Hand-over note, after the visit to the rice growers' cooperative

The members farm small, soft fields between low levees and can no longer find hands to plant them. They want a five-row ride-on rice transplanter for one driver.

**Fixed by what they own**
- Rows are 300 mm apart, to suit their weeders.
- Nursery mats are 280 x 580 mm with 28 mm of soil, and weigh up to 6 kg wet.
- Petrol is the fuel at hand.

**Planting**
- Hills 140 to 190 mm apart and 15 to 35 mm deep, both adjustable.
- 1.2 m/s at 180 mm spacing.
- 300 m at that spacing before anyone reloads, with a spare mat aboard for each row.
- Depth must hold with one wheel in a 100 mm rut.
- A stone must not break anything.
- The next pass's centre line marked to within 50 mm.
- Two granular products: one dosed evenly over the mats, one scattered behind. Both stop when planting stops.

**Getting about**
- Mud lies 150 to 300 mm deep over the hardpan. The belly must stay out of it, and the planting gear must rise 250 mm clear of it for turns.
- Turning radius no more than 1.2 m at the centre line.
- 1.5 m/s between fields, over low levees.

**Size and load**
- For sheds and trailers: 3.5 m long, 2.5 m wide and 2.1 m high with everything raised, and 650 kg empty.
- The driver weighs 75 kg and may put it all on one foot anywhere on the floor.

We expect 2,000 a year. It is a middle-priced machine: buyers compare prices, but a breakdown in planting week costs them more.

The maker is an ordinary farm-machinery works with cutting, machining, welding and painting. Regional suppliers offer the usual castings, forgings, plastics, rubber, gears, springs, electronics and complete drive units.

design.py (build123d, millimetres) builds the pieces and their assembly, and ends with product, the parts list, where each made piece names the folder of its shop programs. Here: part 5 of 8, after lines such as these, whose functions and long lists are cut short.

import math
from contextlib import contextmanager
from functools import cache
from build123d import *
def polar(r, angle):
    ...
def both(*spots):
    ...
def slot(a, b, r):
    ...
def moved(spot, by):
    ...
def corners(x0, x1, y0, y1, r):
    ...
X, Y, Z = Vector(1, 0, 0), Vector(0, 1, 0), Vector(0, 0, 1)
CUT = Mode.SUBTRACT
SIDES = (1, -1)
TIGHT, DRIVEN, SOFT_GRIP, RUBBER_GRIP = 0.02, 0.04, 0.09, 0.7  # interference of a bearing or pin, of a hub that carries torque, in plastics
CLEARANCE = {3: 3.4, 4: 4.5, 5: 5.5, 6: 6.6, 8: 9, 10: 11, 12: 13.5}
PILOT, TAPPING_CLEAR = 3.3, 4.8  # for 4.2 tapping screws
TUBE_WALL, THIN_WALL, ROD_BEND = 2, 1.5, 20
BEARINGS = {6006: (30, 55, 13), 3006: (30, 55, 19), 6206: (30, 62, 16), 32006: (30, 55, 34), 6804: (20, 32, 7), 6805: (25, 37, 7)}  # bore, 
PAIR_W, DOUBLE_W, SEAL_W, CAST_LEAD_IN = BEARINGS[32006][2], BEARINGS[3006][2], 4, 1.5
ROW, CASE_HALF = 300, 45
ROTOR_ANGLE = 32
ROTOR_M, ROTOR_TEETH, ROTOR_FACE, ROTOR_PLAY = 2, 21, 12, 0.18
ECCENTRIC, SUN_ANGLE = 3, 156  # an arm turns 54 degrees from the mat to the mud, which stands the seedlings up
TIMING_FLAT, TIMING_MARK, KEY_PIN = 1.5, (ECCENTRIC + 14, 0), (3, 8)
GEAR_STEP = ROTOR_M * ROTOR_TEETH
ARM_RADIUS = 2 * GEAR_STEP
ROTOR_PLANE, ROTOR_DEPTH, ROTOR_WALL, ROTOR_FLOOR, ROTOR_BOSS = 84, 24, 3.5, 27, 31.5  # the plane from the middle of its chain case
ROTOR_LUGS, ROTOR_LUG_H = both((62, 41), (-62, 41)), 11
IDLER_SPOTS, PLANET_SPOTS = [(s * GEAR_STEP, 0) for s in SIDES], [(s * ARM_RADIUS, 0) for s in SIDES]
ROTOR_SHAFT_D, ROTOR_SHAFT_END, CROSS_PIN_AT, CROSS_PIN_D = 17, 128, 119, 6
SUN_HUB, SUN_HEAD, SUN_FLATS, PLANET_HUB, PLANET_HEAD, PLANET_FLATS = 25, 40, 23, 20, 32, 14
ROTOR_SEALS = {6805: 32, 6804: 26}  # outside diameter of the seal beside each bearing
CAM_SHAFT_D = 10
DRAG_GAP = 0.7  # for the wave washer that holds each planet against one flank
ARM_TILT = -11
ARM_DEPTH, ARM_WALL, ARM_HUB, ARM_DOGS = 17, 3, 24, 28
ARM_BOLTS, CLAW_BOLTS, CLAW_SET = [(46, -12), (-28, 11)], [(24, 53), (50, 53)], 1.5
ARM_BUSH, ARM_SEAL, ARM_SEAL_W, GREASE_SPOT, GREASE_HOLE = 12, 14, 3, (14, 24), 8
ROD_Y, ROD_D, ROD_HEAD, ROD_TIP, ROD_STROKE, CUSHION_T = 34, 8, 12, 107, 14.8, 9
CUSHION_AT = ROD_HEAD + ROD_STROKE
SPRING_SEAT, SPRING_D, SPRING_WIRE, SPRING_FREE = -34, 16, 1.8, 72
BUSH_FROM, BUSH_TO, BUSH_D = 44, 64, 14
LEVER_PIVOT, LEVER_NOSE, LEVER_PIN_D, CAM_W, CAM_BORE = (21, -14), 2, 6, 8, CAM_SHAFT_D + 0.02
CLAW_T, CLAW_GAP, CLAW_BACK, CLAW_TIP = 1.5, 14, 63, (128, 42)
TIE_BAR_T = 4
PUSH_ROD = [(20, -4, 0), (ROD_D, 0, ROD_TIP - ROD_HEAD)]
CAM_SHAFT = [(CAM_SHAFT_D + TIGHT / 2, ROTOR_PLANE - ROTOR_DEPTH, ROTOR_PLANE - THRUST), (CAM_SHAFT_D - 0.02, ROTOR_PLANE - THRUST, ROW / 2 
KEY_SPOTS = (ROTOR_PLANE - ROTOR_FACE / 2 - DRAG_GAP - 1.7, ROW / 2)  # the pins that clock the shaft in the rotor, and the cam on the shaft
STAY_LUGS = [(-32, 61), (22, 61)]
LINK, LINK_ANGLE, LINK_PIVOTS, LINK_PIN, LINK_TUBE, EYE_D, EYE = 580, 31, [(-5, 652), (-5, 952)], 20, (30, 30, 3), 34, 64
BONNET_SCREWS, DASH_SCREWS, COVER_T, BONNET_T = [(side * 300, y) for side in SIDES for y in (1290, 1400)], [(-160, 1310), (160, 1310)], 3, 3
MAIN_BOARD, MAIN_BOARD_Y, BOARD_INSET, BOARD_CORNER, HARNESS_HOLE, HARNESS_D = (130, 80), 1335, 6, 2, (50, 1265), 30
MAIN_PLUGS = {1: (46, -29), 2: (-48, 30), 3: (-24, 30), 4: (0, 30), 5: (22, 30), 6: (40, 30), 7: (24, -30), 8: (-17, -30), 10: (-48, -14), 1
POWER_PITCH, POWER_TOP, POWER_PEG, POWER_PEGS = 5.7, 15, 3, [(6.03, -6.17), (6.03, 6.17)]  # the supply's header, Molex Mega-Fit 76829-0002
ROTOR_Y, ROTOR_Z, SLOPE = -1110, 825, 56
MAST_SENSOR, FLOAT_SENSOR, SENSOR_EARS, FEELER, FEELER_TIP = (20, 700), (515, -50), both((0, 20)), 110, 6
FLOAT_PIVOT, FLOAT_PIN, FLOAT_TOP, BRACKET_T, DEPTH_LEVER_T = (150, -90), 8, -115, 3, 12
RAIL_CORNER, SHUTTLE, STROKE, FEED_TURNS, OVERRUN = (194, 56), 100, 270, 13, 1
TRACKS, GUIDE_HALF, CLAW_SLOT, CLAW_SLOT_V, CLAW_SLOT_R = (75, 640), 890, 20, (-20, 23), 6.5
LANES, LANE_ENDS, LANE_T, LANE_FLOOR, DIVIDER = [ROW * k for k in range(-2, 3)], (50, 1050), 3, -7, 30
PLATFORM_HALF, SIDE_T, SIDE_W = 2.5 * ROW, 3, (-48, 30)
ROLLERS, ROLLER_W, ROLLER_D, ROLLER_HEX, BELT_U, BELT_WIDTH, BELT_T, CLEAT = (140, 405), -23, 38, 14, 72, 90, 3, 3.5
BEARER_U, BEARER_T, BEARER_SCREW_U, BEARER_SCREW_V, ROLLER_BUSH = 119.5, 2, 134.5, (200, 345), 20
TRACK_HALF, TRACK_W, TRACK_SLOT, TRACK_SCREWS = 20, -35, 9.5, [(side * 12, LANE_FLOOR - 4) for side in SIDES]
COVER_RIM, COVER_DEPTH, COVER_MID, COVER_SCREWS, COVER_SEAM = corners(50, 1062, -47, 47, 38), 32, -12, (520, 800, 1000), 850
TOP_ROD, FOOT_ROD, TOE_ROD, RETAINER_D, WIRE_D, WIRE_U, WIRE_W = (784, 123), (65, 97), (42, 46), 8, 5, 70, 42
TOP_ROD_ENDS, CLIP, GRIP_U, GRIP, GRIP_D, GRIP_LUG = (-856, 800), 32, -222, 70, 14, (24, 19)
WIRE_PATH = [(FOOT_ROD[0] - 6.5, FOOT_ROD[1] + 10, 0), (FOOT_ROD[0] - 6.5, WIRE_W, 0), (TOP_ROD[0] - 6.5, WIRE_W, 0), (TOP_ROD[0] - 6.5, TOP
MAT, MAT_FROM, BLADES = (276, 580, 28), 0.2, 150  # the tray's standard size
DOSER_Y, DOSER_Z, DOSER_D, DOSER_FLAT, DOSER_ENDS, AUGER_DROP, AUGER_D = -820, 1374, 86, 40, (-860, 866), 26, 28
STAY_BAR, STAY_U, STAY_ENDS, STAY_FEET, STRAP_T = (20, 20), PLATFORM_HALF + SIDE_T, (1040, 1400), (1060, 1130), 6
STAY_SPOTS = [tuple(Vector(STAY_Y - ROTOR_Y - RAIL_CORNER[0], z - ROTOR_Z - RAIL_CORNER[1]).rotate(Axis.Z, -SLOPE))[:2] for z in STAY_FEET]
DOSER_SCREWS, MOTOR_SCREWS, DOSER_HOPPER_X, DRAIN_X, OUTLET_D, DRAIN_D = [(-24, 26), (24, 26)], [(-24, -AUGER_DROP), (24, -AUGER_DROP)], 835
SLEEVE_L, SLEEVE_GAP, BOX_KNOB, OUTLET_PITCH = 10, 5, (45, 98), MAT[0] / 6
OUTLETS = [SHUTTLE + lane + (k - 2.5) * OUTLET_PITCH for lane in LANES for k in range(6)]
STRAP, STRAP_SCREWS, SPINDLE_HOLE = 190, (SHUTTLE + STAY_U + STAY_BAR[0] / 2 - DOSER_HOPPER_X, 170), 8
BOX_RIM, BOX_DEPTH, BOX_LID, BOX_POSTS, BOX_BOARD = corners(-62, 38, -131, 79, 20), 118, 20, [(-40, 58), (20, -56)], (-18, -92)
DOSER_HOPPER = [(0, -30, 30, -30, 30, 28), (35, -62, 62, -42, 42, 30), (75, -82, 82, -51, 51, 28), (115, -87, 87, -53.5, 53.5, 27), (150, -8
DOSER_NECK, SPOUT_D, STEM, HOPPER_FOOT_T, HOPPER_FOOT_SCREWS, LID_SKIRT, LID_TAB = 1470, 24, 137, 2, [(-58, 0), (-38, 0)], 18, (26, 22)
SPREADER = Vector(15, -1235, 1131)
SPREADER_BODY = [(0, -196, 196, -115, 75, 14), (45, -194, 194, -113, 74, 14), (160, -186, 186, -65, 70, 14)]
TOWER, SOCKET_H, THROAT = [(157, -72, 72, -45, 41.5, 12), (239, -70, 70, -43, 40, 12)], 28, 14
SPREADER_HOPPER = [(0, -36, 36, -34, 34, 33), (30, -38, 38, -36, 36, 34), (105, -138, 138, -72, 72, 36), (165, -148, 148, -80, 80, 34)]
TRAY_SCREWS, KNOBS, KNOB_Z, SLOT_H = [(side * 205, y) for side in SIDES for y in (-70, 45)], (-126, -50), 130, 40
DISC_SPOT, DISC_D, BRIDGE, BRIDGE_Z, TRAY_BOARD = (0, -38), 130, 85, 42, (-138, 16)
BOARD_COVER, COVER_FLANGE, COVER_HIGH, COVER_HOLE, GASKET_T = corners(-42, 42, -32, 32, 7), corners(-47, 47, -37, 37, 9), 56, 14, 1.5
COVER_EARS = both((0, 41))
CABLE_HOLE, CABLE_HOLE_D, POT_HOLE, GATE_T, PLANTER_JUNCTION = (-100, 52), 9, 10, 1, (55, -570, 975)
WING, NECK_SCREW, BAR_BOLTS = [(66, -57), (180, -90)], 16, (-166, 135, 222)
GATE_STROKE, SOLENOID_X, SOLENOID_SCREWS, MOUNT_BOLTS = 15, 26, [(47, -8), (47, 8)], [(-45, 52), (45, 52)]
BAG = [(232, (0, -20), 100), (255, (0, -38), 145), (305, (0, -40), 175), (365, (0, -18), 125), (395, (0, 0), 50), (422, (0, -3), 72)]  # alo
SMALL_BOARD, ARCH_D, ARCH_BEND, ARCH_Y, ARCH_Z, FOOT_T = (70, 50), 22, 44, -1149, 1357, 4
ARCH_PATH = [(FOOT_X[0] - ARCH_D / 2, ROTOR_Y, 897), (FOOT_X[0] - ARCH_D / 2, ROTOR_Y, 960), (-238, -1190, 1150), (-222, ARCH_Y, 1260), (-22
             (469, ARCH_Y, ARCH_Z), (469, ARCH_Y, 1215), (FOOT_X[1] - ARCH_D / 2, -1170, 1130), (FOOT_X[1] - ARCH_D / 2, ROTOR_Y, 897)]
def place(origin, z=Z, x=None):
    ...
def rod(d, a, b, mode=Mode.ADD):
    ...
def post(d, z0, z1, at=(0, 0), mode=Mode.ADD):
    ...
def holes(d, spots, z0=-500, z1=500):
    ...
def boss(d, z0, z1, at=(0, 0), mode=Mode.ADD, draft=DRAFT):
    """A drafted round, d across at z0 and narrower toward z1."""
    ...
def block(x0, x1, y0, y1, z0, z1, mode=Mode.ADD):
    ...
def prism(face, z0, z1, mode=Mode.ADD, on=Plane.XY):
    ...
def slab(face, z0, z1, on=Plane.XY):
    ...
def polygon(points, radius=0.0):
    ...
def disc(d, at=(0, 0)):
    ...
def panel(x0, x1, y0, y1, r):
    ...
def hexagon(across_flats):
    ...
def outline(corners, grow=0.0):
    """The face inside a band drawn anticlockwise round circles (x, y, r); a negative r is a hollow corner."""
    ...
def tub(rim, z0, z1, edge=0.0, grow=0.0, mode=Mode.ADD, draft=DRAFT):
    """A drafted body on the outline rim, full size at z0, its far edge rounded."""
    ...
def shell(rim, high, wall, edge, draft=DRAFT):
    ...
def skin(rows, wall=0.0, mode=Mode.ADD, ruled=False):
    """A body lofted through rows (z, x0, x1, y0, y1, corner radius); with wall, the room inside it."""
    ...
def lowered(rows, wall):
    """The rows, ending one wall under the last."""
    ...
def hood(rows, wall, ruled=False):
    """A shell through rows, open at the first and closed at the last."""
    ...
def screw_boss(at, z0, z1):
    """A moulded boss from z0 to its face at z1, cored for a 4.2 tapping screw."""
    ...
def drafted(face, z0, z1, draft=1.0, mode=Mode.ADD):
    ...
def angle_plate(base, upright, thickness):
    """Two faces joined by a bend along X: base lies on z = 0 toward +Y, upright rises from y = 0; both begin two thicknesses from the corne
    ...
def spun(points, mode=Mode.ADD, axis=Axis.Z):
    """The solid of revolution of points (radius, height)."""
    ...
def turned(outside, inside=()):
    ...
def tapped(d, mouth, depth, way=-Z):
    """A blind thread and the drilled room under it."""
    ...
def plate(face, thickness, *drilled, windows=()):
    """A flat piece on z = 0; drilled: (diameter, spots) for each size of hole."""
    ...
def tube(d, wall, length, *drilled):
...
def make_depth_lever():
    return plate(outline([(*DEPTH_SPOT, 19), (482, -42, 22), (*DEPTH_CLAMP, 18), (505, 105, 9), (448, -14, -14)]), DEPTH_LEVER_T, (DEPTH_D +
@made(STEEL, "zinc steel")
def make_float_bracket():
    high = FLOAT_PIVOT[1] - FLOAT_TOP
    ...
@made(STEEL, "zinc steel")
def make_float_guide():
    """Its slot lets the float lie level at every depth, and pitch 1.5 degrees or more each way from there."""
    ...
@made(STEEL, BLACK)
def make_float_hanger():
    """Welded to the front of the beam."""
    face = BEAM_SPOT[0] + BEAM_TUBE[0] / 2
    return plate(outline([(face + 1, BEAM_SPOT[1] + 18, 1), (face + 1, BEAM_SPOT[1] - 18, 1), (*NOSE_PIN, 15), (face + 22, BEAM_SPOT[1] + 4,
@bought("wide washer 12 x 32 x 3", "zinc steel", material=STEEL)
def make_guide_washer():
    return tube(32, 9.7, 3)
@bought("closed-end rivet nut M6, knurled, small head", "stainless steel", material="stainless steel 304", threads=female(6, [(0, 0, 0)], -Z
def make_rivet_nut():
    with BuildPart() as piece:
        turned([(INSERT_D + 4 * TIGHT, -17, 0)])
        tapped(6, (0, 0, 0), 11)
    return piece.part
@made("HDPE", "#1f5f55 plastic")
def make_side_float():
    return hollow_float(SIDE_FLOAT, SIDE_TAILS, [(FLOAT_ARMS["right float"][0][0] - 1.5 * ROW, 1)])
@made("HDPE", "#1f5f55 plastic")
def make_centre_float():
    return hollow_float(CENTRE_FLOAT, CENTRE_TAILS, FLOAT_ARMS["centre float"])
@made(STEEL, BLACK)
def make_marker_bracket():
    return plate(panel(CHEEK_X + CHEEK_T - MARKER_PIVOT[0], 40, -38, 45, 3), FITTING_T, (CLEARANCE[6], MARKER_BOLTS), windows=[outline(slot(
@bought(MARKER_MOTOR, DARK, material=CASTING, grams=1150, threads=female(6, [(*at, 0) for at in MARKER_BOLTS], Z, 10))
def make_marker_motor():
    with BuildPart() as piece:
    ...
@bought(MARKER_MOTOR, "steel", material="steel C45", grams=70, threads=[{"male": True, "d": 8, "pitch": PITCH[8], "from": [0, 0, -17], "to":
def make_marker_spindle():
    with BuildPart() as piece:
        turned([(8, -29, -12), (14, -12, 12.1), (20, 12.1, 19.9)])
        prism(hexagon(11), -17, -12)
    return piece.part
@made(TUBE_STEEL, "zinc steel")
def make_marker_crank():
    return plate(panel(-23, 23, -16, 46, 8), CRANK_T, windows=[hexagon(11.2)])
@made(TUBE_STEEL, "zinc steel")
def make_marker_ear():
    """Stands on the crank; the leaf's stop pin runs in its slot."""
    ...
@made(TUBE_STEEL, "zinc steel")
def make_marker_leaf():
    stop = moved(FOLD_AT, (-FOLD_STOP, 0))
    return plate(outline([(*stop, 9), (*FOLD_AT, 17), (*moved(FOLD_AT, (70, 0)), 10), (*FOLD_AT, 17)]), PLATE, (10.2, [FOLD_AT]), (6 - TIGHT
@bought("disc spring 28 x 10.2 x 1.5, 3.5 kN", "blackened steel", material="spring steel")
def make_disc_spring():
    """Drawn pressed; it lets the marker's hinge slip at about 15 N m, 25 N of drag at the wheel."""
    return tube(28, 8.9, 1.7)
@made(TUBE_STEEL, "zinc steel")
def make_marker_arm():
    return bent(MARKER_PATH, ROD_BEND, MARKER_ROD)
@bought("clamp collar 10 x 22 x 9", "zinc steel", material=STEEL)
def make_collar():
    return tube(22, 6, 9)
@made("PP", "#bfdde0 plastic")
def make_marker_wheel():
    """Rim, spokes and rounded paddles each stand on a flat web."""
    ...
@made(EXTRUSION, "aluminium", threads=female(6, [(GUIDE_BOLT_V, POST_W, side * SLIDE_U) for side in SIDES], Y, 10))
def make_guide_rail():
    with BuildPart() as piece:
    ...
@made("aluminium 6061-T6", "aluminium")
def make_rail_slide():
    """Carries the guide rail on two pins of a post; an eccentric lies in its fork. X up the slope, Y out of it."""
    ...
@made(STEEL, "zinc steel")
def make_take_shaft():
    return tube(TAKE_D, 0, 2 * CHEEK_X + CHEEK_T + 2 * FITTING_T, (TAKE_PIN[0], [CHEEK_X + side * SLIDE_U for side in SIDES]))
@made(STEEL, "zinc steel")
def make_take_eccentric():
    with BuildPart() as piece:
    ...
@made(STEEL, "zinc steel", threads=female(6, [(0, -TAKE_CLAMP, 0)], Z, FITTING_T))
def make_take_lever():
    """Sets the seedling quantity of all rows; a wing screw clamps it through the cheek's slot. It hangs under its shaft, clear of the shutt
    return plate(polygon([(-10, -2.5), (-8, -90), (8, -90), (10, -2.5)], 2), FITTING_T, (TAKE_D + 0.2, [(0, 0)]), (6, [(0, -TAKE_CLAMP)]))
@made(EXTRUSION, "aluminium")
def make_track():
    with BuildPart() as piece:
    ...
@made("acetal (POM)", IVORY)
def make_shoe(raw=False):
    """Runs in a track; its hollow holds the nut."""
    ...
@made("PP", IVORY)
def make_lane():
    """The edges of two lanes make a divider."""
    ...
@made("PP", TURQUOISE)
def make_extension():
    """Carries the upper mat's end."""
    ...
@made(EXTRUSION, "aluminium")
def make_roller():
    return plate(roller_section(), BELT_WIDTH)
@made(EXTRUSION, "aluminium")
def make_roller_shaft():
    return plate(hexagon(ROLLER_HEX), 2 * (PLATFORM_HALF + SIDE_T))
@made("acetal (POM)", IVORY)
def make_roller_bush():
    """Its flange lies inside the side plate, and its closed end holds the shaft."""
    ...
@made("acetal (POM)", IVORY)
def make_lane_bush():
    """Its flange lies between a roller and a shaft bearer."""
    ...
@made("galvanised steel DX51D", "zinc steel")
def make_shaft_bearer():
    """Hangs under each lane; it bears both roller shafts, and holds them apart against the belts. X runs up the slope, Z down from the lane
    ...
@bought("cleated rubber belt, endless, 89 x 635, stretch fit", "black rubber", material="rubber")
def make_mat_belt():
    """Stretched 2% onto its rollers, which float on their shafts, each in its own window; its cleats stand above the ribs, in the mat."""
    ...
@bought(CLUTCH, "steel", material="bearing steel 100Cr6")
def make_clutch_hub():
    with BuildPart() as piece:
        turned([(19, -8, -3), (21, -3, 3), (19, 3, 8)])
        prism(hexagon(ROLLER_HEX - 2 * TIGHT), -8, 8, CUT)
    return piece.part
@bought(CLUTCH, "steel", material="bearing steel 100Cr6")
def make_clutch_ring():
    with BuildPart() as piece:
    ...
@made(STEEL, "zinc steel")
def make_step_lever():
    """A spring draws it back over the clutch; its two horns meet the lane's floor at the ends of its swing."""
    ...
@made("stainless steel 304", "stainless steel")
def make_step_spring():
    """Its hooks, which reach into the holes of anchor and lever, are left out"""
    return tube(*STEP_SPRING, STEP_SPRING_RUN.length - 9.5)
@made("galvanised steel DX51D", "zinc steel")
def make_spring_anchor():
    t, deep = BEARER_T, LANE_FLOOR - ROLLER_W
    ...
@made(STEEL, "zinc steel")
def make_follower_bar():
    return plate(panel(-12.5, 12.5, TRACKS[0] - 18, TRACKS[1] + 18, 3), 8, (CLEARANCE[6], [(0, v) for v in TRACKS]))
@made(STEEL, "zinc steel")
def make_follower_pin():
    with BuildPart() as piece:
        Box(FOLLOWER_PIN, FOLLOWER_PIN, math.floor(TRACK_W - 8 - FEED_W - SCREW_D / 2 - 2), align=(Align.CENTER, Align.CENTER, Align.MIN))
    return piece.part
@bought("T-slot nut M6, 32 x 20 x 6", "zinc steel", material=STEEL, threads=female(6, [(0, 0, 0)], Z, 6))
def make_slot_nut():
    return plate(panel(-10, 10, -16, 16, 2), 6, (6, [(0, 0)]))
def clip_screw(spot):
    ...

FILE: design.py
@made("aluminium 5052-H32", "aluminium")
def make_side_plate():
    """X up the slope; the retainer's rods drop into the slots of its two ears."""
    low, high = SIDE_W
    edge = [(LANE_ENDS[0], low), (LANE_ENDS[1] - 15, low), (LANE_ENDS[1] - 15, high), (TOP_ROD[0] + 26, high), (TOP_ROD[0] + 14, TOP_ROD[1] + 8), (TOP_ROD[0] - 14, TOP_ROD[1] + 8), (TOP_ROD[0] - 26, high),
            (FOOT_ROD[0] + 45, high), (FOOT_ROD[0] + 16, FOOT_ROD[1] + 8), (LANE_ENDS[0], FOOT_ROD[1] + 8)]
    with BuildPart() as piece:
        prism(polygon(edge, 3), 0, SIDE_T)
        for spot in (TOP_ROD, FOOT_ROD):
            prism(outline(slot(spot, moved(spot, (0, 20)), RETAINER_D / 2 + 0.1)), 0, SIDE_T, CUT)
        holes(ROLLER_BUSH, [(v, ROLLER_W) for v in ROLLERS])
        holes(TAPPING_CLEAR, [moved((v, 0), at) for v in TRACKS for at in TRACK_SCREWS] + [clip_screw(TOP_ROD)] + [(v, COVER_MID) for v in COVER_SCREWS])
        holes(CLEARANCE[6], STAY_SPOTS)
    return piece.part


def stay_notch():
    (v0, w0), (v1, w1) = STAY_SPOTS
    crossing = v0 + (v1 - v0) * (COVER_MID + 45 - w0) / (w1 - w0)
    return slab(polygon([(crossing - 30, -1), (crossing + 30, -1), (crossing + 28, STAY_BAR[0] + 1), (crossing - 28, STAY_BAR[0] + 1)]), -52, 52, Plane.XZ)


@made("ASA", TURQUOISE)
def make_side_cover():
    """Symmetric, so that it fits either side; a seam crosses it under the reflector, and its walls are notched for the applicator's stay."""
    with BuildPart() as piece:
        shell(COVER_RIM, COVER_DEPTH, COVER_T, 8)
        with BuildPart(mode=CUT):
            prism(polygon([(COVER_SEAM - 1, 0), (COVER_SEAM + 1, 0), (COVER_SEAM + 2, COVER_DEPTH), (COVER_SEAM - 2, COVER_DEPTH)]), -60, 60, on=Plane.XZ)
            tub(COVER_RIM, 0, COVER_DEPTH - 0.8, 7.2, -0.8, CUT)
        add(stay_notch(), mode=CUT)
        for v in COVER_SCREWS:
            screw_boss((v, 0), COVER_DEPTH - 2, 0)
    return piece.part


@bought("reflector strip, amber, self-adhesive, 120 x 22", "#ef7a3c plastic", material="acrylic")
def make_reflector():
    return plate(panel(-60, 60, -11, 11, 3), 1.5)


@made(STEEL, "#e6dfb8 paint")
def make_top_rod():
    return tube(RETAINER_D, 0, TOP_ROD_ENDS[1] - TOP_ROD_ENDS[0])


@made(STEEL, "#e6dfb8 paint")
def make_foot_rod():
    return tube(RETAINER_D, 0, 2 * (PLATFORM_HALF + 2))


@made(STEEL, "#e6dfb8 paint")
def make_toe_rod():
    return tube(WIRE_D, 0, 2 * (PLATFORM_HALF - 20))


@made(STEEL, "#e6dfb8 paint")
def make_retainer_wire():
    return bent(WIRE_PATH, 2 * WIRE_D, WIRE_D)


@made("acetal (POM)", IVORY)
def make_rod_clip():
    """Its tapered bore wedges on the top rod, and it is screwed to the side plate."""
    eye = clip_screw((0, 0))
    with BuildPart() as piece:
        tub([(0, 0, 9), (*eye, 6)], 0, 3)
        boss(15.5, 0, CLIP, draft=0.5)
        boss(9.5, 0, 14, eye, draft=1)
        boss(PILOT, 0, 12, eye, CUT, 0.5)
        boss(RETAINER_D + 0.5, CLIP, 0, mode=CUT, draft=0.5)
    return piece.part


def grip_section():
    return panel(-GRIP_D / 2, GRIP_D / 2, -GRIP_D / 2, GRIP_D / 2, 4.5) - disc(RETAINER_D) - polygon([(-3.2, 0), (-3.2, -3), (-5.5, -8), (5.5, -8), (3.2, -3), (3.2, 0)])


@made("PP", IVORY)
def make_rod_grip():
    """Pads the rod where a hand takes the retainer; a thumb lug stands on it."""
    long, high = GRIP_LUG
    with BuildPart() as piece:
        for side in SIDES:
            drafted(grip_section(), 0, side * GRIP / 2, 0.5)
            drafted(Rot(0, 0, -SLOPE) * panel(-1.5, 1.5, GRIP_D / 2 - 2, high, 1), 0, side * long / 2)
    return piece.part


@bought("rice seedling mat, 280 x 580", "#86bd25 plastic", material="foam", grams=5500, prop=True)
def make_seedling_mat():
    """Soil and tufts, which the retainer and the applicator's drain plug part."""
    wide, long, soil = MAT
    with BuildPart() as piece:
        block(-wide / 2, wide / 2, 0, long, 0, soil)
        tufts = []
        for row, v in enumerate(range(50, long - 22, 42)):
            for k, u in enumerate((-106, -45, 0, 45, 106)):
                high = 36 if row == 0 else 50 if 5 <= row <= 8 and k >= 3 else BLADES - 18 - (7 * row + 11 * k) % 4 * 7
                lean = Vector(u / 480 + ((5 * row + 3 * k) % 5 - 2) / 50, 0 if row in (0, 1, 3, 4) else (3 * row + k) % 4 / 25, 1)
                tufts.append(Solid.make_cone(21.5, 2 if high > 50 else 9, high, Plane((u, v, soil - 10), z_dir=lean)))
        add(tufts)
    return piece.part


# ---------------------------------------------------------------- tube applicator


def doser_outline(grow=0.0):
    return disc(DOSER_D + 2 * grow) - polygon([(DOSER_FLAT + grow, -50), (60, -50), (60, 50), (DOSER_FLAT + grow, 50)])


def doser_section():
    """A tube with a flat for its stays, the auger's barrel in its bottom, and two screw ports."""
    lumps = [disc(AUGER_D + 6.6, (0, -AUGER_DROP)), *(disc(14, at) for at in DOSER_SCREWS), polygon([(DOSER_FLAT - 5, -20), (50, -20), (50, 20), (DOSER_FLAT - 5, 20)])]
    return doser_outline() - (doser_outline(-2) - lumps) - [disc(AUGER_D + 2, (0, -AUGER_DROP)), *(disc(PILOT, at) for at in DOSER_SCREWS)]


def strap_screws(side):
    return [SHUTTLE + side * (STAY_U + STAY_BAR[0] / 2 - x) for x in STRAP_SCREWS]


@made(EXTRUSION, "#19aecb paint")
def make_doser_tube():
    """Along Z, at its place across the machine; a row of outlets lies over each lane."""
    with BuildPart() as piece:
        prism(doser_section(), *DOSER_ENDS)
        for d, x in [(OUTLET_D, x) for x in OUTLETS] + [(DRAIN_D, DRAIN_X)]:
            rod(d, (0, -50, x), (0, -AUGER_DROP, x), CUT)
        rod(SPOUT_D, (0, 50, DOSER_HOPPER_X), (0, -AUGER_DROP, DOSER_HOPPER_X), CUT)
        for x, _ in HOPPER_FOOT_SCREWS:
            rod(PILOT, (0, 50, DOSER_HOPPER_X + x), (0, 30, DOSER_HOPPER_X + x), CUT)
        for x in strap_screws(1) + strap_screws(-1):
            rod(PILOT, (50, 0, x), (DOSER_FLAT - 6, 0, x), CUT)
    return piece.part


@made("PP", TURQUOISE)
def make_doser_cap():
    return plate(doser_outline(), 3, (TAPPING_CLEAR, DOSER_SCREWS))


@made(EXTRUSION, "aluminium")
def make_doser_stay():
    with BuildPart() as piece:
        Box(*STAY_BAR, STAY_ENDS[1] - STAY_ENDS[0], align=(Align.CENTER, Align.CENTER, Align.MIN))
        for way, z in [(X, z) for z in STAY_FEET] + [(Y, DOSER_Z + z) for z in (-12, 12)]:
            rod(CLEARANCE[6], *(Z * (z - STAY_ENDS[0]) + way * side * STAY_BAR[0] for side in SIDES), CUT)
    return piece.part


@made(STEEL, "zinc steel", threads=female(6, [(0, z, 0) for z in (-12, 12)], Z, STRAP_T))
def make_doser_strap():
    return plate(polygon([(-12, -22), (25, -22), (STRAP - 8, -12), (STRAP - 8, 12), (25, 22), (-12, 22)], 4), STRAP_T, (6, both((0, 12))), (TAPPING_CLEAR, [(x, 0) for x in STRAP_SCREWS]))


def d_shaft(grow=0.0):
    return disc(6 + grow) - polygon([(2.5, -3), (4, -3), (4, 3), (2.5, 3)])


@bought("dosing auger, open coil 24 x 1720, pitch 40, with thirty metering sleeves", "stainless steel", material="stainless steel 304")
def make_auger():
    """The coil keeps the barrel full, and then slips through the granules. A sleeve covers each outlet, and its gap opens it once a turn, so all outlets give the same dose. Its coil is drawn as discs."""
    start, end = DOSER_ENDS[0] + 2, DOSER_ENDS[1] - 1
    ring = disc(AUGER_D + 1.7) - disc(AUGER_D - 1) - polygon([(-SLEEVE_GAP / 2, 0), (SLEEVE_GAP / 2, 0), (SLEEVE_GAP / 2, 20), (-SLEEVE_GAP / 2, 20)])
    with BuildPart() as piece:
        post(10, start, end)
        add([Pos(0, 0, z) * Rot(20, 0, 0) * Solid.make_cylinder(AUGER_D / 2 - 2, 1) for z in range(start + 20, end - 20, 40) if min(abs(z - x) for x in OUTLETS) > SLEEVE_L + 2])
        for x in OUTLETS:
            prism(ring, x - SLEEVE_L / 2, x + SLEEVE_L / 2)
            block(-1, 1, -AUGER_D / 2, 0, x - SLEEVE_L / 2, x + SLEEVE_L / 2)
        prism(d_shaft(-TIGHT), end - 16, end, CUT)
    return piece.part


AUGER_MOTOR = "gear motor, 12 V 1.5 A, 60 rpm, 1 N m, with parking switch"


@bought(AUGER_MOTOR, "zinc steel", material=STEEL, grams=260, threads=female(3, [(x, 0, 0) for x, _ in MOTOR_SCREWS], Z, 5))
def make_auger_motor():
    with BuildPart() as piece:
        turned([(37, 0, 28), (33, 28, 72)])
        prism(outline([(x, 0, 4.5) for x, _ in MOTOR_SCREWS]), 0, 5)
        holes(3, [(x, 0) for x, _ in MOTOR_SCREWS])
        post(6.1, 0, 20, mode=CUT)
        post(10.1, 14, 20, mode=CUT)
    return piece.part


@bought(AUGER_MOTOR, "steel", material="steel C45", grams=12)
def make_auger_spindle():
    with BuildPart() as piece:
        turned([(6, -2, 14.1), (10, 14.1, 19.9)])
        prism(d_shaft(), -19, -1)
    return piece.part


def cable_notch():
    return slab(polygon([(-17, BOX_DEPTH + 1), (-16, BOX_DEPTH - 9), (-8, BOX_DEPTH - 9), (-7, BOX_DEPTH + 1)]), 120, 140, Plane.XZ)


def box_knob_axes():
    (y, z), lean = BOX_KNOB, math.tan(math.radians(1))
    return place((BOX_RIM[2][0] - BOX_RIM[2][2] + (BOX_DEPTH - z) * lean, y, z), (-1, 0, -lean), Y)


@made("ASA", IVORY)
def make_drive_box(raw=False):
    """Its floor is screwed to the tube's end; the notch in its rim takes the cable."""
    with BuildPart() as piece:
        tub(BOX_RIM, BOX_DEPTH, 0, 7.5, draft=1)
        tub(BOX_RIM, BOX_DEPTH, COVER_T, 4.5, -COVER_T, CUT, 1)
        for at in board_holes(SMALL_BOARD, BOX_BOARD):
            screw_boss(at, COVER_T - 1, 15)
        holes(TAPPING_CLEAR, DOSER_SCREWS + BOX_POSTS)
        holes(CLEARANCE[3], MOTOR_SCREWS)
        holes(SPINDLE_HOLE, [(0, -AUGER_DROP)])
        add(cable_notch(), mode=CUT)
        if not raw:
            rod(POT_HOLE, point(box_knob_axes(), 0, 0, 2), point(box_knob_axes(), 0, 0, -6), CUT)
    return piece.part


@made("ASA", IVORY)
def make_box_lid():
    with BuildPart() as piece:
        shell(BOX_RIM, BOX_LID, COVER_T, 15)
        holes(TAPPING_CLEAR, BOX_POSTS)
    return piece.part


POST_LENGTH = BOX_DEPTH + BOX_LID - 2 * COVER_T


@bought("hexagon spacer M4 x 132", "aluminium", material="aluminium 6061-T6", threads=female(4, [(0, 0, 0)], Z, 10) + female(4, [(0, 0, POST_LENGTH)], -Z, 10))
def make_box_post():
    with BuildPart() as piece:
        prism(hexagon(8), 0, POST_LENGTH)
        tapped(4, (0, 0, 0), 10, Z)
        tapped(4, (0, 0, POST_LENGTH), 10)
    return piece.part


def funnel(rows, ruled=False):
    skin(rows, ruled=ruled)
    skin(lowered(rows[::-1], 2.5)[::-1], 2.5, CUT, ruled)


@made("PP", "#a9a3ad plastic")
def make_doser_hopper(raw=False):
    """Its spout is pressed into the tube and reaches the auger's barrel; the tip of a strap's screw locks it."""
    drop = DOSER_Z - AUGER_DROP + AUGER_D / 2 + 0.5 - DOSER_NECK
    with BuildPart() as piece:
        funnel(DOSER_HOPPER)
        shoulder = DOSER_Z + DOSER_D / 2 - DOSER_NECK
        spun([(0, 0), (SPOUT_D / 2 + 1, 0), ((SPOUT_D + SOFT_GRIP) / 2, shoulder + 2), ((SPOUT_D + SOFT_GRIP) / 2, shoulder - 1), (SPOUT_D / 2 - 0.6, drop), (0, drop)])
        boss(SPOUT_D - 3, 3, drop, mode=CUT, draft=0.8)
        if not raw:
            rod(TAPPING_CLEAR, (0, 0, DOSER_Z - DOSER_NECK), (0, SPOUT_D, DOSER_Z - DOSER_NECK), CUT)
    return piece.part


@made("stainless steel 304", "stainless steel")
def make_hopper_foot():
    """Screwed on top of the tube; it bears the collar."""
    return plate(panel(-68, 28, -22, 22, 6), HOPPER_FOOT_T, (SPOUT_D + 1.5, [(0, 0)]), (TAPPING_CLEAR, HOPPER_FOOT_SCREWS))

@made("PP", "#4a4852 plastic")
def make_hopper_collar():
    """Stands under the hopper."""
    high = DOSER_NECK - DOSER_Z - DOSER_D / 2 - HOPPER_FOOT_T
    with BuildPart() as piece:
        spun([(SPOUT_D / 2 + 0.3, 0), (24, 0), (31, high), (28, high), (21.4, 3), (SPOUT_D / 2 + 0.3, 3)])
    return piece.part


def lid(rows, skirt, tab=None):
    """Grips the hopper's rim at z = 0, and is lifted by its lip or its tab; the bead that it snaps over is left out"""
    rim = corners(*rows[-1][1:])
    with BuildPart() as piece:
        tub(rim, -skirt, 2.5, 4, 2.5 + skirt * 0.035)
        if tab:
            back = rows[-1][3] - skirt * 0.035
            drafted(panel(-tab[0] / 2, tab[0] / 2, back - 2.4, back - 0.1, 1), -skirt, -skirt - tab[1], 0.7)
        else:
            tub(rim, -skirt, 3 - skirt, 0, 6 + skirt * 0.035)
        tub(rim, -skirt, 0, 0, skirt * 0.035 - SOFT_GRIP / 2, CUT)
    return piece.part


@made("PP", "#c4bfca plastic")
def make_doser_lid():
    return lid(DOSER_HOPPER, LID_SKIRT, LID_TAB)


@made("PP", "#b9b7b4 plastic")
def make_drain_plug():
    """Pulled by its stem, it empties the hopper; its barb is left out"""
    grip = (DRAIN_D + SOFT_GRIP) / 2
    with BuildPart() as piece:
        spun([(0, 2.5), (grip, 2.5), (grip, 0), (8, -1), (10, 15 - STEM), (22.8, 4 - STEM), (23, -STEM), (20.5, -STEM), (20.4, 2.5 - STEM), (7.8, 13.5 - STEM), (5.8, -3.5), (3.5, 0), (0, 0)])
    return piece.part


# ---------------------------------------------------------------- spreader


def knob_axes(x):
    (z0, _, _, y0, *_), (z1, _, _, y1, *_) = SPREADER_BODY[1:]
    return place((x, y0 + (y1 - y0) * (KNOB_Z - z0) / (z1 - z0), KNOB_Z), (0, z0 - z1, y1 - y0), X)


def throwing_slot():
    """Under the visor; it also undercuts the two side walls."""
    back = SPREADER_BODY[0][3]
    return [slab(polygon([(-178, -1), (178, -1), (172, SLOT_H), (-172, SLOT_H)]), 100, 130, Plane.XZ),
            slab(polygon([(back - 5, -1), (back + 24, -1), (back + 10, SLOT_H), (back - 5, SLOT_H)]), -205, 205, Plane.YZ)]


@made("ASA", IVORY)
def make_spreader_body(raw=False):
    """The disc throws the granules out through the slot in its back."""
    top = TOWER[-1][0]
    with BuildPart() as piece:
        for side in SIDES:
            tub(corners(*sorted((side * 185, side * 214)), -90, 65, 6), 0, COVER_T)
        hood(SPREADER_BODY, COVER_T, ruled=True)
        tub(corners(*TOWER[0][1:]), TOWER[0][0] + 2, top - 16, grow=1.5, draft=1.4)
        tub(corners(68, 76, -30, 26, 3), TOWER[0][0] + 2, top - 24, draft=1.4)  # the pad on the solenoid's side
        hood(TOWER, COVER_T, ruled=True)
        tub(corners(*TOWER[0][1:]), TOWER[0][0] - 1, top - 16 - COVER_T, grow=1.5 - COVER_T, mode=CUT, draft=1.4)
        tub(corners(60, 76 - COVER_T, -27, 23, 3), TOWER[0][0] - 1, top - 24 - COVER_T, mode=CUT, draft=1.4)
        add(throwing_slot(), mode=CUT)
        tub(corners(-40.5, 40.5, -38.5, 38.5, 37), top - 1, top + SOCKET_H, draft=1)
        skin([(top + z, *rest) for z, *rest in SPREADER_HOPPER[:2]], mode=CUT, ruled=True)
        holes(THROAT, [(0, 0)], top - 5)
        holes(TAPPING_CLEAR, TRAY_SCREWS)
        holes(CLEARANCE[6], MOUNT_BOLTS, 100)
        holes(CLEARANCE[3], SOLENOID_SCREWS, 200)
        holes(CABLE_HOLE_D, [CABLE_HOLE], 100)
        if not raw:
            rod(TAPPING_CLEAR, (0, 0, top + NECK_SCREW), (0, -50, top + NECK_SCREW), CUT)
            for x in KNOBS:
                rod(POT_HOLE, point(knob_axes(x), 0, 0, 2), point(knob_axes(x), 0, 0, -6), CUT)
    return piece.part


@made("ASA", IVORY)
def make_spreader_tray():
    """A wall round the front of the disc turns the granules back toward the slot, and two wings fan them out."""
    with BuildPart() as piece:
        boss(DISC_D + 14, -1, 32, DISC_SPOT, draft=1)
        boss(DISC_D + 9, 32, -1, DISC_SPOT, CUT, 1)
        prism(polygon([(DISC_SPOT[1] - 20, -2), (DISC_SPOT[1] - 10, 33), (-200, 33), (-200, -2)]), -DISC_D, DISC_D, CUT, Plane.YZ)
        tub(corners(-214, 214, -110, 78, 12), 0, -4)
        for side in SIDES:
            tub(slot(*((side * x, y) for x, y in WING), 1.6), -1, 32, draft=1)
            at = moved(DISC_SPOT, (side * BRIDGE, 0))
            boss(14, -1, BRIDGE_Z, at)
            boss(8.5, -4, BRIDGE_Z - 12, at, CUT)
            holes(PILOT, [at])
        for at in board_holes(SMALL_BOARD, TRAY_BOARD):
            screw_boss(at, -1, 12)
        screws = TRAY_SCREWS + [moved(TRAY_BOARD, at) for at in COVER_EARS]
        for at in screws:
            boss(9, -3, -11, at, draft=1)
        holes(PILOT, screws)
    return piece.part


@made("ASA", IVORY)
def make_board_cover():
    """Shuts the board and its plugs off from dust and spray; all leads pass one grommet."""
    with BuildPart() as piece:
        tub(COVER_FLANGE, 0, COVER_T)
        tub(slot(*COVER_EARS, 8), 0, COVER_T)
        shell(BOARD_COVER, COVER_HIGH, 2.5, 5, draft=1)
        holes(TAPPING_CLEAR, COVER_EARS)
        holes(COVER_HOLE, [(0, 0)])
    return piece.part


@made("rubber EPDM", RUBBER)
def make_cover_gasket():
    with BuildPart() as piece:
        prism(outline(COVER_FLANGE), 0, GASKET_T)
        prism(outline(slot(*COVER_EARS, 8)), 0, GASKET_T)
        prism(outline(BOARD_COVER, -2.5), 0, GASKET_T, CUT)
        holes(TAPPING_CLEAR, COVER_EARS)
    return piece.part


@made("aluminium 5052-H32", "aluminium")
def make_motor_bridge():
    return plate(outline([(BRIDGE, 0, 8), (0, 0, 16), (-BRIDGE, 0, 8), (0, 0, 16)]), 3, (TAPPING_CLEAR, [(side * BRIDGE, 0) for side in SIDES]), (CLEARANCE[3], [(-8.5, 0), (8.5, 0)]), (7, [(0, 0)]))


DISC_MOTOR = "DC motor 385, 12 V 2 A, 3000 rpm, 0.05 N m, knurled shaft"


@bought(DISC_MOTOR, "zinc steel", material=STEEL, grams=95, threads=female(3, [(-8.5, 0, 0), (8.5, 0, 0)], Z, 4))
def make_disc_motor():
    with BuildPart() as piece:
        turned([(28, 0, 46)])
        post(4.1, 0, 40, mode=CUT)
        post(12.1, 10, 40, mode=CUT)
        for x in (-8.5, 8.5):
            tapped(3, (x, 0, 0), 4, Z)
    return piece.part


@bought(DISC_MOTOR, "steel", material="steel C45", grams=30)
def make_disc_spindle():
    with BuildPart() as piece:
        turned([(4, -32, 10.1), (12, 10.1, 39.9)])
    return piece.part


@made("acetal (POM)", DARK)
def make_spreader_disc():
    with BuildPart() as piece:
        boss(DISC_D, 0, 2.5)
        boss(10, 2, 20, draft=1)
        for k in range(4):
            drafted(Rot(0, 0, 90 * k) * polygon([(4, -1.1), (DISC_D / 2 - 1, -1.1), (DISC_D / 2 - 1, 1.1), (4, 1.1)]), 2, 14)
        post(4 - SOFT_GRIP, 3, 20, mode=CUT)
    return piece.part


SOLENOID = "solenoid actuator, 12 V 1 A, 5 N, stroke 15, spring return"


@bought(SOLENOID, "zinc steel", material=STEEL, grams=130, threads=female(3, [(x, y, 0) for x, y in SOLENOID_SCREWS], -Z, 4))
def make_solenoid():
    with BuildPart() as piece:
        block(SOLENOID_X, 65, -13, 13, -26, 0)
        rod(8.1, (SOLENOID_X, 0, -14), (40, 0, -14), CUT)
        rod(11.1, (38, 0, -14), (43 + GATE_STROKE, 0, -14), CUT)
        for at in SOLENOID_SCREWS:
            tapped(3, (*at, 0), 4)
    return piece.part


@bought(SOLENOID, "steel", material=STEEL, grams=15, threads=female(3, [(10, 0, -14)], X, 8))
def make_plunger():
    with BuildPart() as piece:
        rod(8, (10, 0, -14), (38, 0, -14))
        rod(11, (38, 0, -14), (43, 0, -14))
        tapped(3, (10, 0, -14), 8, X)
    return piece.part


@made("stainless steel 304", "stainless steel")
def make_gate():
    """Its blade shuts the throat."""
    with BuildPart() as piece:
        angle_plate(polygon([(-10, 2), (10, 2), (10, 18), (-10, 18)]), polygon([(-10, 2), (10, 2), (10, 20), (-10, 20)]), GATE_T)
        rod(CLEARANCE[3], (0, -1, 13.8), (0, 2, 13.8), CUT)
    return piece.part


@made("PP", "#8d8389 plastic")
def make_spreader_hopper(raw=False):
    with BuildPart() as piece:
        funnel(SPREADER_HOPPER, ruled=True)
        holes(THROAT + 4, [(0, 0)])
        if not raw:
            rod(PILOT, (0, 0, NECK_SCREW), (0, -50, NECK_SCREW), CUT)
    return piece.part


@made("PP", "#aaa7b0 plastic")
def make_spreader_lid():
    return lid(SPREADER_HOPPER, 36)


POT = "potentiometer 10k with detents and knob, sealed, snap-in"


def panel_mount():
    with BuildPart() as piece:
        turned([(POT_HOLE + SOFT_GRIP, -16, 0), (15, 0, 2)])
        post(6.1, -10, 2, mode=CUT)
        post(8.1, -10, -6, mode=CUT)
    return piece.part


def pointer_knob():
    with BuildPart() as piece:
        turned([(8, -9.9, -6.1), (6, -6.1, 2.5), (20, 2.5, 9)])
        block(-3, 3, -10, 10, 8, 17)
    return piece.part


@bought(POT, DARK, material="PA6", grams=10)
def make_potentiometer():
    return panel_mount()


@bought(POT, "#1d2c4a plastic", material="ABS", grams=5)
def make_knob():
    return pointer_knob()


@made(STEEL, WHITE)
def make_arch():
    with BuildPart() as piece:
        add(bent(ARCH_PATH, ARCH_BEND, ARCH_D, THIN_WALL))
        for x in BAR_BOLTS:
            rod(CLEARANCE[6], *((x, ARCH_Y + side * ARCH_D, ARCH_Z) for side in SIDES), CUT)
    return piece.part


@made(STEEL, WHITE)
def make_arch_foot():
    (y0, z), (y1, _) = STAY_LUGS
    return plate(polygon([(y0 - 9, z - 6.5), (y1 + 9, z - 6.5), (y1 + 9, z + 12), (16, z + 50), (-16, z + 50), (y0 - 9, z + 12)], 3), FOOT_T, (CLEARANCE[6], STAY_LUGS))


@made(STEEL, WHITE)
def make_spreader_mount():
    """Its foot lies on the spreader's roof, and its bar is bolted to the arch; X points left."""
    t, rise = BRACKET_T, ARCH_Z - SPREADER.Z - SPREADER_BODY[-1][0]
    back = polygon([(-65, 2 * t), (65, 2 * t), (65, rise - 24), (200, rise - 24), (200, rise + 24), (-275, rise + 24), (-275, rise - 24), (-65, rise - 24)])
    with BuildPart() as piece:
        angle_plate(polygon([(-65, 2 * t), (65, 2 * t), (65, 31), (-65, 31)]), back, t)
        holes(CLEARANCE[6], [(x, ARCH_Y - ARCH_D / 2 - SPREADER.Y - y) for x, y in MOUNT_BOLTS])
        for x in BAR_BOLTS:
            rod(CLEARANCE[6], (SPREADER.X - x, -1, rise), (SPREADER.X - x, t + 1, rise), CUT)
    return piece.part


@bought("plastic bag, hung over the spare plug", "#f4f4f0 plastic", material="foam", grams=80, prop=True)
def make_bag():
    """It hangs down on both sides of the arch."""
    half, ridge = ARCH_D / 2 + 1, ARCH_D / 2 / math.cos(math.radians(30))
    eaves = ridge - half * math.tan(math.radians(30))
    with BuildPart() as piece:
        add(Solid.make_loft([Pos(0, 0, z) * disc(d, at).outer_wire() for z, at, d in BAG]))
        prism(polygon([(-half, eaves), (-half, -200), (half, -200), (half, eaves), (0, ridge)]), 0, 500, CUT)
        block(-half - BRACKET_T, -half + 1, -200, 25, 0, 292, CUT)
    return piece.part


# ---------------------------------------------------------------- electrics


def bare_board(size, *drilled):
    return plate(panel(-size[0] / 2, size[0] / 2, -size[1] / 2, size[1] / 2, BOARD_CORNER), 1.6, (4.3, board_holes(size)), *drilled)


@made("FR4", "green")
def make_controller_board():
    return bare_board(MAIN_BOARD, (POWER_PEG, [moved(MAIN_PLUGS[1], at) for at in POWER_PEGS]))


@made("FR4", "green")
def make_applicator_board():
    return bare_board(SMALL_BOARD)


@bought("tilt sensor, 5 V 10 mA, IP67", DARK, material="PBT-GF30", grams=35, threads=female(6, [(0, 0, 0)], Z, 10))
def make_tilt_sensor():
    with BuildPart() as piece:
        prism(panel(-15, 15, -15, 15, 4), 0, 18)
        rod(10, (0, 10, 9), (0, 28, 9))
        tapped(6, (0, 0, 0), 10, Z)
    return piece.part


ANGLE_SENSOR = "Hall angle sensor with sprung feeler arm 110, 5 V 10 mA, IP67"


@bought(ANGLE_SENSOR, DARK, material="PBT-GF30", grams=45, threads=female(6, [(*at, 0) for at in SENSOR_EARS], Z, 10))
def make_angle_sensor():
    """One reads the lower link, the other the centre float's nose."""
    with BuildPart() as piece:
        post(30, 0, 18)
        prism(outline(slot(*SENSOR_EARS, 7)), 0, 14)
        rod(10, (10, 0, 9), (28, 0, 9))
        post(8.1, 6, 18, mode=CUT)
        post(14.1, 6, 12, mode=CUT)
        for at in SENSOR_EARS:
            tapped(6, (*at, 0), 10, Z)
    return piece.part


@bought(ANGLE_SENSOR, "stainless steel", material="stainless steel 304", grams=60)
def make_feeler():
    with BuildPart() as piece:
        turned([(14, 6.1, 11.9), (8, 11.9, 25)])
        prism(outline([(0, 0, FEELER_TIP + 1), (FEELER, 0, FEELER_TIP)]), 24, 29)
    return piece.part


@bought("solenoid valve, raise, hold and lower, 12 V 1.5 A, 10 MPa", "aluminium", material="aluminium 6061-T6", grams=1300, threads=female(6, [(0, -25, 0), (0, 25, 0)], Z, 10))
def make_lift_valve():
    with BuildPart() as piece:
        prism(panel(-30, 30, -36, 32, 3), 0, 50)
        for y in (-18, 16):
            rod(30, (30, y, 25), (85, y, 25))
        for y in (-25, 25):
            tapped(6, (0, y, 0), 10, Z)
    return piece.part


# ---------------------------------------------------------------- putting it together

COPIES, BODIES, JOINS, JOINTS, LOOPS, COUPLES, FOLLOWERS, SPRINGS, STOPS, DRIVES, CABLES = {}, {"chassis": []}, [], [], [], [], [], [], [], [], []
BENCH = [[]]  # the order of assembly, and above it the groups that are being built aside

def copies(piece):
    return [at * SHAPES[piece]() for at in COPIES[piece]]


def point(at, *local):
    return (at * Pos(*local)).position


def heading(at, local):
    return point(at, local) - at.position


def register(piece, body, at):
    piece = getattr(piece, "piece", piece)
    COPIES.setdefault(piece, []).append(at)
    BODIES.setdefault(body, []).append(name := f"{piece}-{len(COPIES[piece])}")
    return name


def placed(name):
    piece, _, number = name.rpartition("-")
    return COPIES[piece][int(number) - 1]


def step(names, way=None, travel=None, **more):
    """way: where the copies come from, or a list of moves from their place outward."""
    coming = {"path": way} if isinstance(way, list) else {"from": way, "travel": travel}
    BENCH[-1].append({"put": names, **(coming if any("put" in s for s in BENCH[-1]) and not more else {}), **more})


def put(piece, body, at, way=Z, travel=None, **joins):
    """Fits one copy, which comes from way in its own axes; joins: kind=the copy or copies that it is joined to."""
    name = register(piece, body, at)
    size = SHAPES[name.rpartition("-")[0]]().bounding_box(optimal=False).size
    step([name], *((way,) if isinstance(way, list) else (heading(at, way), travel or round(sum(abs(a * b) for a, b in zip(size, way))) + 10)))
    for kind, others in joins.items():
        JOINS.extend([name, other, kind] for other in ([others] if isinstance(others, str) else others))
    return name


def unit(parts, at, way=Z, travel=100):
    """Fits a bought unit, its parts (piece, body) in one step."""
    names = [register(piece, body, at * (shift[0] if shift else Pos())) for piece, body, *shift in parts]
    step(names, way if isinstance(way, list) else heading(at, way), travel)
    return names


@contextmanager
def group(name, way, travel=None):
    """What is put inside is built aside, and then brought in from way."""
    BENCH.append([])
    yield
    steps = BENCH.pop()
    BENCH[-1].append({"group": name, "steps": steps})
    step(["@" + name], way, travel)


def bearing(code, at, inner, outer, way=Z, travel=40, shaft=None, housing=None):
    """A ball or taper roller bearing between two bodies, pressed on its shaft or into its housing; gives its rings."""
    name = BEARING_NAMES.get(code, f"BEARING {code}")
    rings = [standard(f"Bearing {code} {ring}", name, make_bearing_ring, code, ring == "inner", finish="steel", material="bearing steel 100Cr6") for ring in ("inner", "outer")]
    names = unit(zip(rings, (inner, outer)), at, way, travel)
    JOINS.extend([ring, other, "press"] for ring, other in zip(names, (shaft, housing)) if other)
    return names


def bolted(d, length, body, at, grip, way=Z):
    """A bolt whose head bears at at, and its nut."""
    return put(bolt(d, length), body, at, way), put(nut(d), body, at * Pos(0, 0, -grip) * FLIP, travel=length - grip + 2)


def end_bolt(body, at):
    """Draws a hub onto the end of its shaft."""
    put(make_wide_washer, body, at)
    put(bolt(10, 25), body, at * Pos(0, 0, 4))


def pinned(d, grip, body, at):
    """A clevis pin whose head lies at at, and its circlip; the largest grip their groove."""
    pin = put(clevis_pin(d, grip), body, at)
    put(circlip(d), body, at * Pos(0, 0, -grip - 0.05) * FLIP, travel=10, snap=[pin] if d == LINK_PIN else [])
    return pin


def screwed(length, body, at, spots):
    for spot in spots:
        put(tapping(length), body, at * Pos(*spot))


def hinge(name, on, at, axis, **more):
    JOINTS.append({"name": name, "type": "hinge", "on": on, "moves": name, "at": at, "axis": axis, **more})


def slide(name, on, at, axis, **more):
    JOINTS.append({"name": name, "type": "slide", "on": on, "moves": name, "at": at, "axis": axis, **more})


def couple(follows, drive, between, ratio=None, **more):
    COUPLES.append({"follows": follows, "drive": drive, "between": between, **({"ratio": ratio} if ratio else {}), **more})


def loop(a, b, at, axis, **more):
    LOOPS.append({"between": [a, b], "at": at, "axis": axis, **more})


def drive(joint, by, rated, peak, speed, brake=False):
    DRIVES.append({"joint": joint, "by": by, "rated": rated, "peak": peak, "speed": speed, "brake": brake})


FLIP = Rot(180, 0, 0)
HAND = {1: "right", -1: "left"}


def side_view(x, y, z):
    """Axes for what is drawn as seen from the right: X forward, Y up, Z to the right."""
    return place((x, y, z), X, Y)


def rear_view(x, y, z):
    """Axes for what is drawn as seen from behind: X to the right, Y up, Z backward."""
    return place((x, y, z), -Y, X)


def facing(side):
    return Pos() if side > 0 else FLIP


def meshed(angle):
    """The angle of an eccentric gear that meshes with one at angle, both from their line of centres."""
    driver = math.radians(angle)
    driven = -driver
    for _ in range(20):
        driven = 2 * math.atan2(math.sin(driven) - math.sin(driver), GEAR_STEP / ECCENTRIC + math.cos(driven) - math.cos(driver)) - driver
    return math.degrees(driven)


def fit_arm_half(arm, piece, at):
    """With its bush, its seal and the plug through which the arm is greased."""
    half, (x, y) = put(piece, arm, at), GREASE_SPOT
    put(bush(CAM_SHAFT_D, ARM_BUSH, 12), arm, at * Pos(0, 0, ARM_HUB - ARM_SEAL_W - 12), press=half, travel=25)
    put(seal(CAM_SHAFT_D, ARM_SEAL, ARM_SEAL_W), arm, at * Pos(0, 0, ARM_HUB - ARM_SEAL_W), press=half)
    put(grease_plug(), arm, at * Pos(x, y if piece is make_arm_right else -y, ARM_DEPTH), press=half)
    return half


def key_pin(shaft, body, z, way):
    return put(cross_pin(*KEY_PIN[::-1]), body, placed(shaft) * place((0, 0, z), -X), way, press=shaft)


def fit_arm(n, rotor, at, cam_at, shaft, side, fired):
    """One planting arm, in the plane at; its inner half goes on first. fired: its rod is out."""
    swung, shot = lever_swing() * fired, ROD_STROKE * fired
    arm, lever, pusher, out = f"arm {n}", f"lever {n}", f"push rod {n}", Z * side
    halves = [(make_arm_left, at * FLIP), (make_arm_right, at)][::side]
    with group(f"inner half of {arm}", heading(at, out), 70):
        inner = fit_arm_half(arm, *halves[0])
    key_pin(shaft, rotor, KEY_SPOTS[1], [heading(cam_at, -X) * 6, heading(at, out) * 40])
    cam = put(make_cam, rotor, cam_at, out, 40)
    put(dowel(LEVER_PIN_D, 32), arm, at * Pos(*LEVER_PIVOT, -16), out, press=inner)
    along = lambda x: at * place((x, ROD_Y, 0), X, -Z)
    with group(f"push rod {n}", heading(at, out), 40):
        push_rod = put(make_push_rod, pusher, along(ROD_HEAD + shot))
        cushion = put(make_cushion, arm, along(CUSHION_AT), travel=110)
        put(make_rod_bush, arm, along(BUSH_FROM + 0.05), travel=80)
        put(seal(ROD_D, BUSH_D), arm, along(BUSH_TO + 0.05), travel=80)
        put(make_push_fork, pusher, along(ROD_TIP + shot))
        put(screw(4, 10), pusher, along(ROD_TIP + CLAW_T + shot))
        finger = put(make_push_lever, lever, at * Pos(LEVER_PIVOT) * Rot(0, 0, -swung) * Pos(LEVER_PIVOT).inverse(), -Y, 30)
    seats = [[arm, along(SPRING_SEAT).position], [pusher, along(ROD_HEAD + shot + PUSH_ROD[0][1]).position]][::-1 if fired else 1]
    spring = put(make_fired_spring if fired else make_push_spring, seats[0][0], along(SPRING_SEAT), -X * side)
    with group(f"outer half of {arm}", heading(at, out), 40):
        fit_arm_half(arm, *halves[1])
    put(make_claw, arm, at, Y)
    for spot in ARM_BOLTS + CLAW_BOLTS:
        bolted(5, 25, arm, at * Pos(*spot) * facing(side) * Pos(0, 0, CLAW_GAP / 2 + CLAW_T), CLAW_GAP + 2 * CLAW_T)
    hinge(lever, arm, point(at, *LEVER_PIVOT, 0), -X, range=[-swung, lever_swing() + 0.5 - swung])
    slide(pusher, arm, along(BUSH_FROM + 10).position, heading(at, X), range=[-shot, ROD_STROKE - shot])
    STOPS.append({"joint": pusher, "at": ROD_STROKE - shot, "between": [push_rod, cushion]})
    SPRINGS.append({"copy": spring, "from": seats[0], "to": seats[1]})
    return [{"joint": lever, "between": [finger, cam], "toward": 1}, {"joint": pusher, "between": [push_rod, finger], "toward": 1}]


def fit_rotor(row, rotor, centre, side):
    """The rotor of one row, built aside and slid onto its shaft; centre: the middle of its chain case's head."""
    def at(radius, turn, out, angle):
        return centre * Pos(*polar(radius, turn), side * out) * Rot(0, 0, angle)

    middle = at(0, 0, ROTOR_PLANE, ROTOR_ANGLE) * facing(side)
    with group(f"rotor {row}", X * side, 90):
        back = put(make_rotor_back, rotor, middle * FLIP)
        ring, _ = bearing(6805, middle * Pos(0, 0, -ROTOR_FLOOR), "planter", rotor, housing=back)
        put(seal(SUN_HUB, ROTOR_SEALS[6805]), rotor, middle * FLIP * Pos(0, 0, ROTOR_BOSS - SEAL_W), press=back)
        hub = put(make_sun_hub if side > 0 else make_left_sun_hub, "planter", at(0, 0, ROTOR_PLANE, 180) * facing(-side), press=ring)
        sun = put(make_sun_gear, "planter", at(0, 0, ROTOR_PLANE, SUN_ANGLE) * facing(-side), -Z, 40, press=hub)
        trains = []
        for k in (1, 2):
            n, turn = f"{row}{'ab'[k - 1]}", ROTOR_ANGLE + 180 * k - 180
            idler_angle = meshed(SUN_ANGLE - turn)
            nod = turn + meshed(idler_angle) - 180
            put(dowel(CAM_SHAFT_D, 45), rotor, at(GEAR_STEP, turn, ROTOR_PLANE - 22.5, 0) * facing(side), press=back)
            with group(f"cam shaft {n}", X * side, 60):
                shaft = put(make_cam_shaft, rotor, at(ARM_RADIUS, turn, 0, turn) * facing(side), press=back)
                key_pin(shaft, rotor, KEY_SPOTS[0], Z)
            put(make_drag_washer, rotor, at(ARM_RADIUS, turn, ROTOR_PLANE - ROTOR_FACE / 2 - DRAG_GAP, 0) * facing(side), travel=110)
            idler = put(make_idler_gear, f"idler {n}", at(GEAR_STEP, turn, ROTOR_PLANE, turn + idler_angle) * facing(side), travel=40)
            hinge(f"idler {n}", rotor, at(GEAR_STEP, turn, ROTOR_PLANE, 0).position, -X)
            hinge(f"arm {n}", rotor, at(ARM_RADIUS, turn, ROTOR_PLANE, 0).position, -X)
            trains.append((n, turn, nod, shaft, idler))
        with group(f"rotor front {row}", X * side, 110):
            front = put(make_rotor_front, rotor, middle)
            for n, turn, nod, _, idler in trains:
                axes = at(ARM_RADIUS, turn, ROTOR_PLANE, 180 + nod) * facing(side)
                ring, _ = bearing(6804, axes * Pos(0, 0, ROTOR_FLOOR - BEARINGS[6804][2]), f"arm {n}", rotor, -Z, housing=front)
                put(seal(PLANET_HUB, ROTOR_SEALS[6804]), rotor, axes * Pos(0, 0, ROTOR_BOSS - SEAL_W), press=front)
                hub = put(make_planet_shaft, f"arm {n}", axes, press=ring)
                planet = put(make_planet_gear, f"arm {n}", axes, -Z, 40, press=hub)
                FOLLOWERS.extend([{"joint": f"idler {n}", "between": [idler, sun], "pushed": True}, {"joint": f"arm {n}", "between": [planet, idler], "pushed": True}])
        for spot in ROTOR_LUGS:
            put(bolt(6, 20), rotor, middle * Pos(*spot, ROTOR_LUG_H))
        for n, turn, nod, shaft, _ in trains:
            FOLLOWERS.extend(fit_arm(n, rotor, at(ARM_RADIUS, turn, ROW / 2, ARM_TILT + nod), at(ARM_RADIUS, turn, ROW / 2, turn), shaft, side, turn > 180))
        bar = at(0, 0, CAM_SHAFT[-1][2], ROTOR_ANGLE) * facing(side)
        put(make_tie_bar, rotor, bar)
        for spot in PLANET_SPOTS:
            put(bolt(6, 12), rotor, bar * Pos(*spot, TIE_BAR_T))
    put(cross_pin(32), rotor, middle * place((0, 16, CROSS_PIN_AT - ROTOR_PLANE), -Y), -Z, press=front)


def journal(at, inner, outer):
    """A journal and its bearing, brought along Z."""
    return bearing(6006, at, inner, outer, shaft=put(make_journal, inner, at, travel=60))
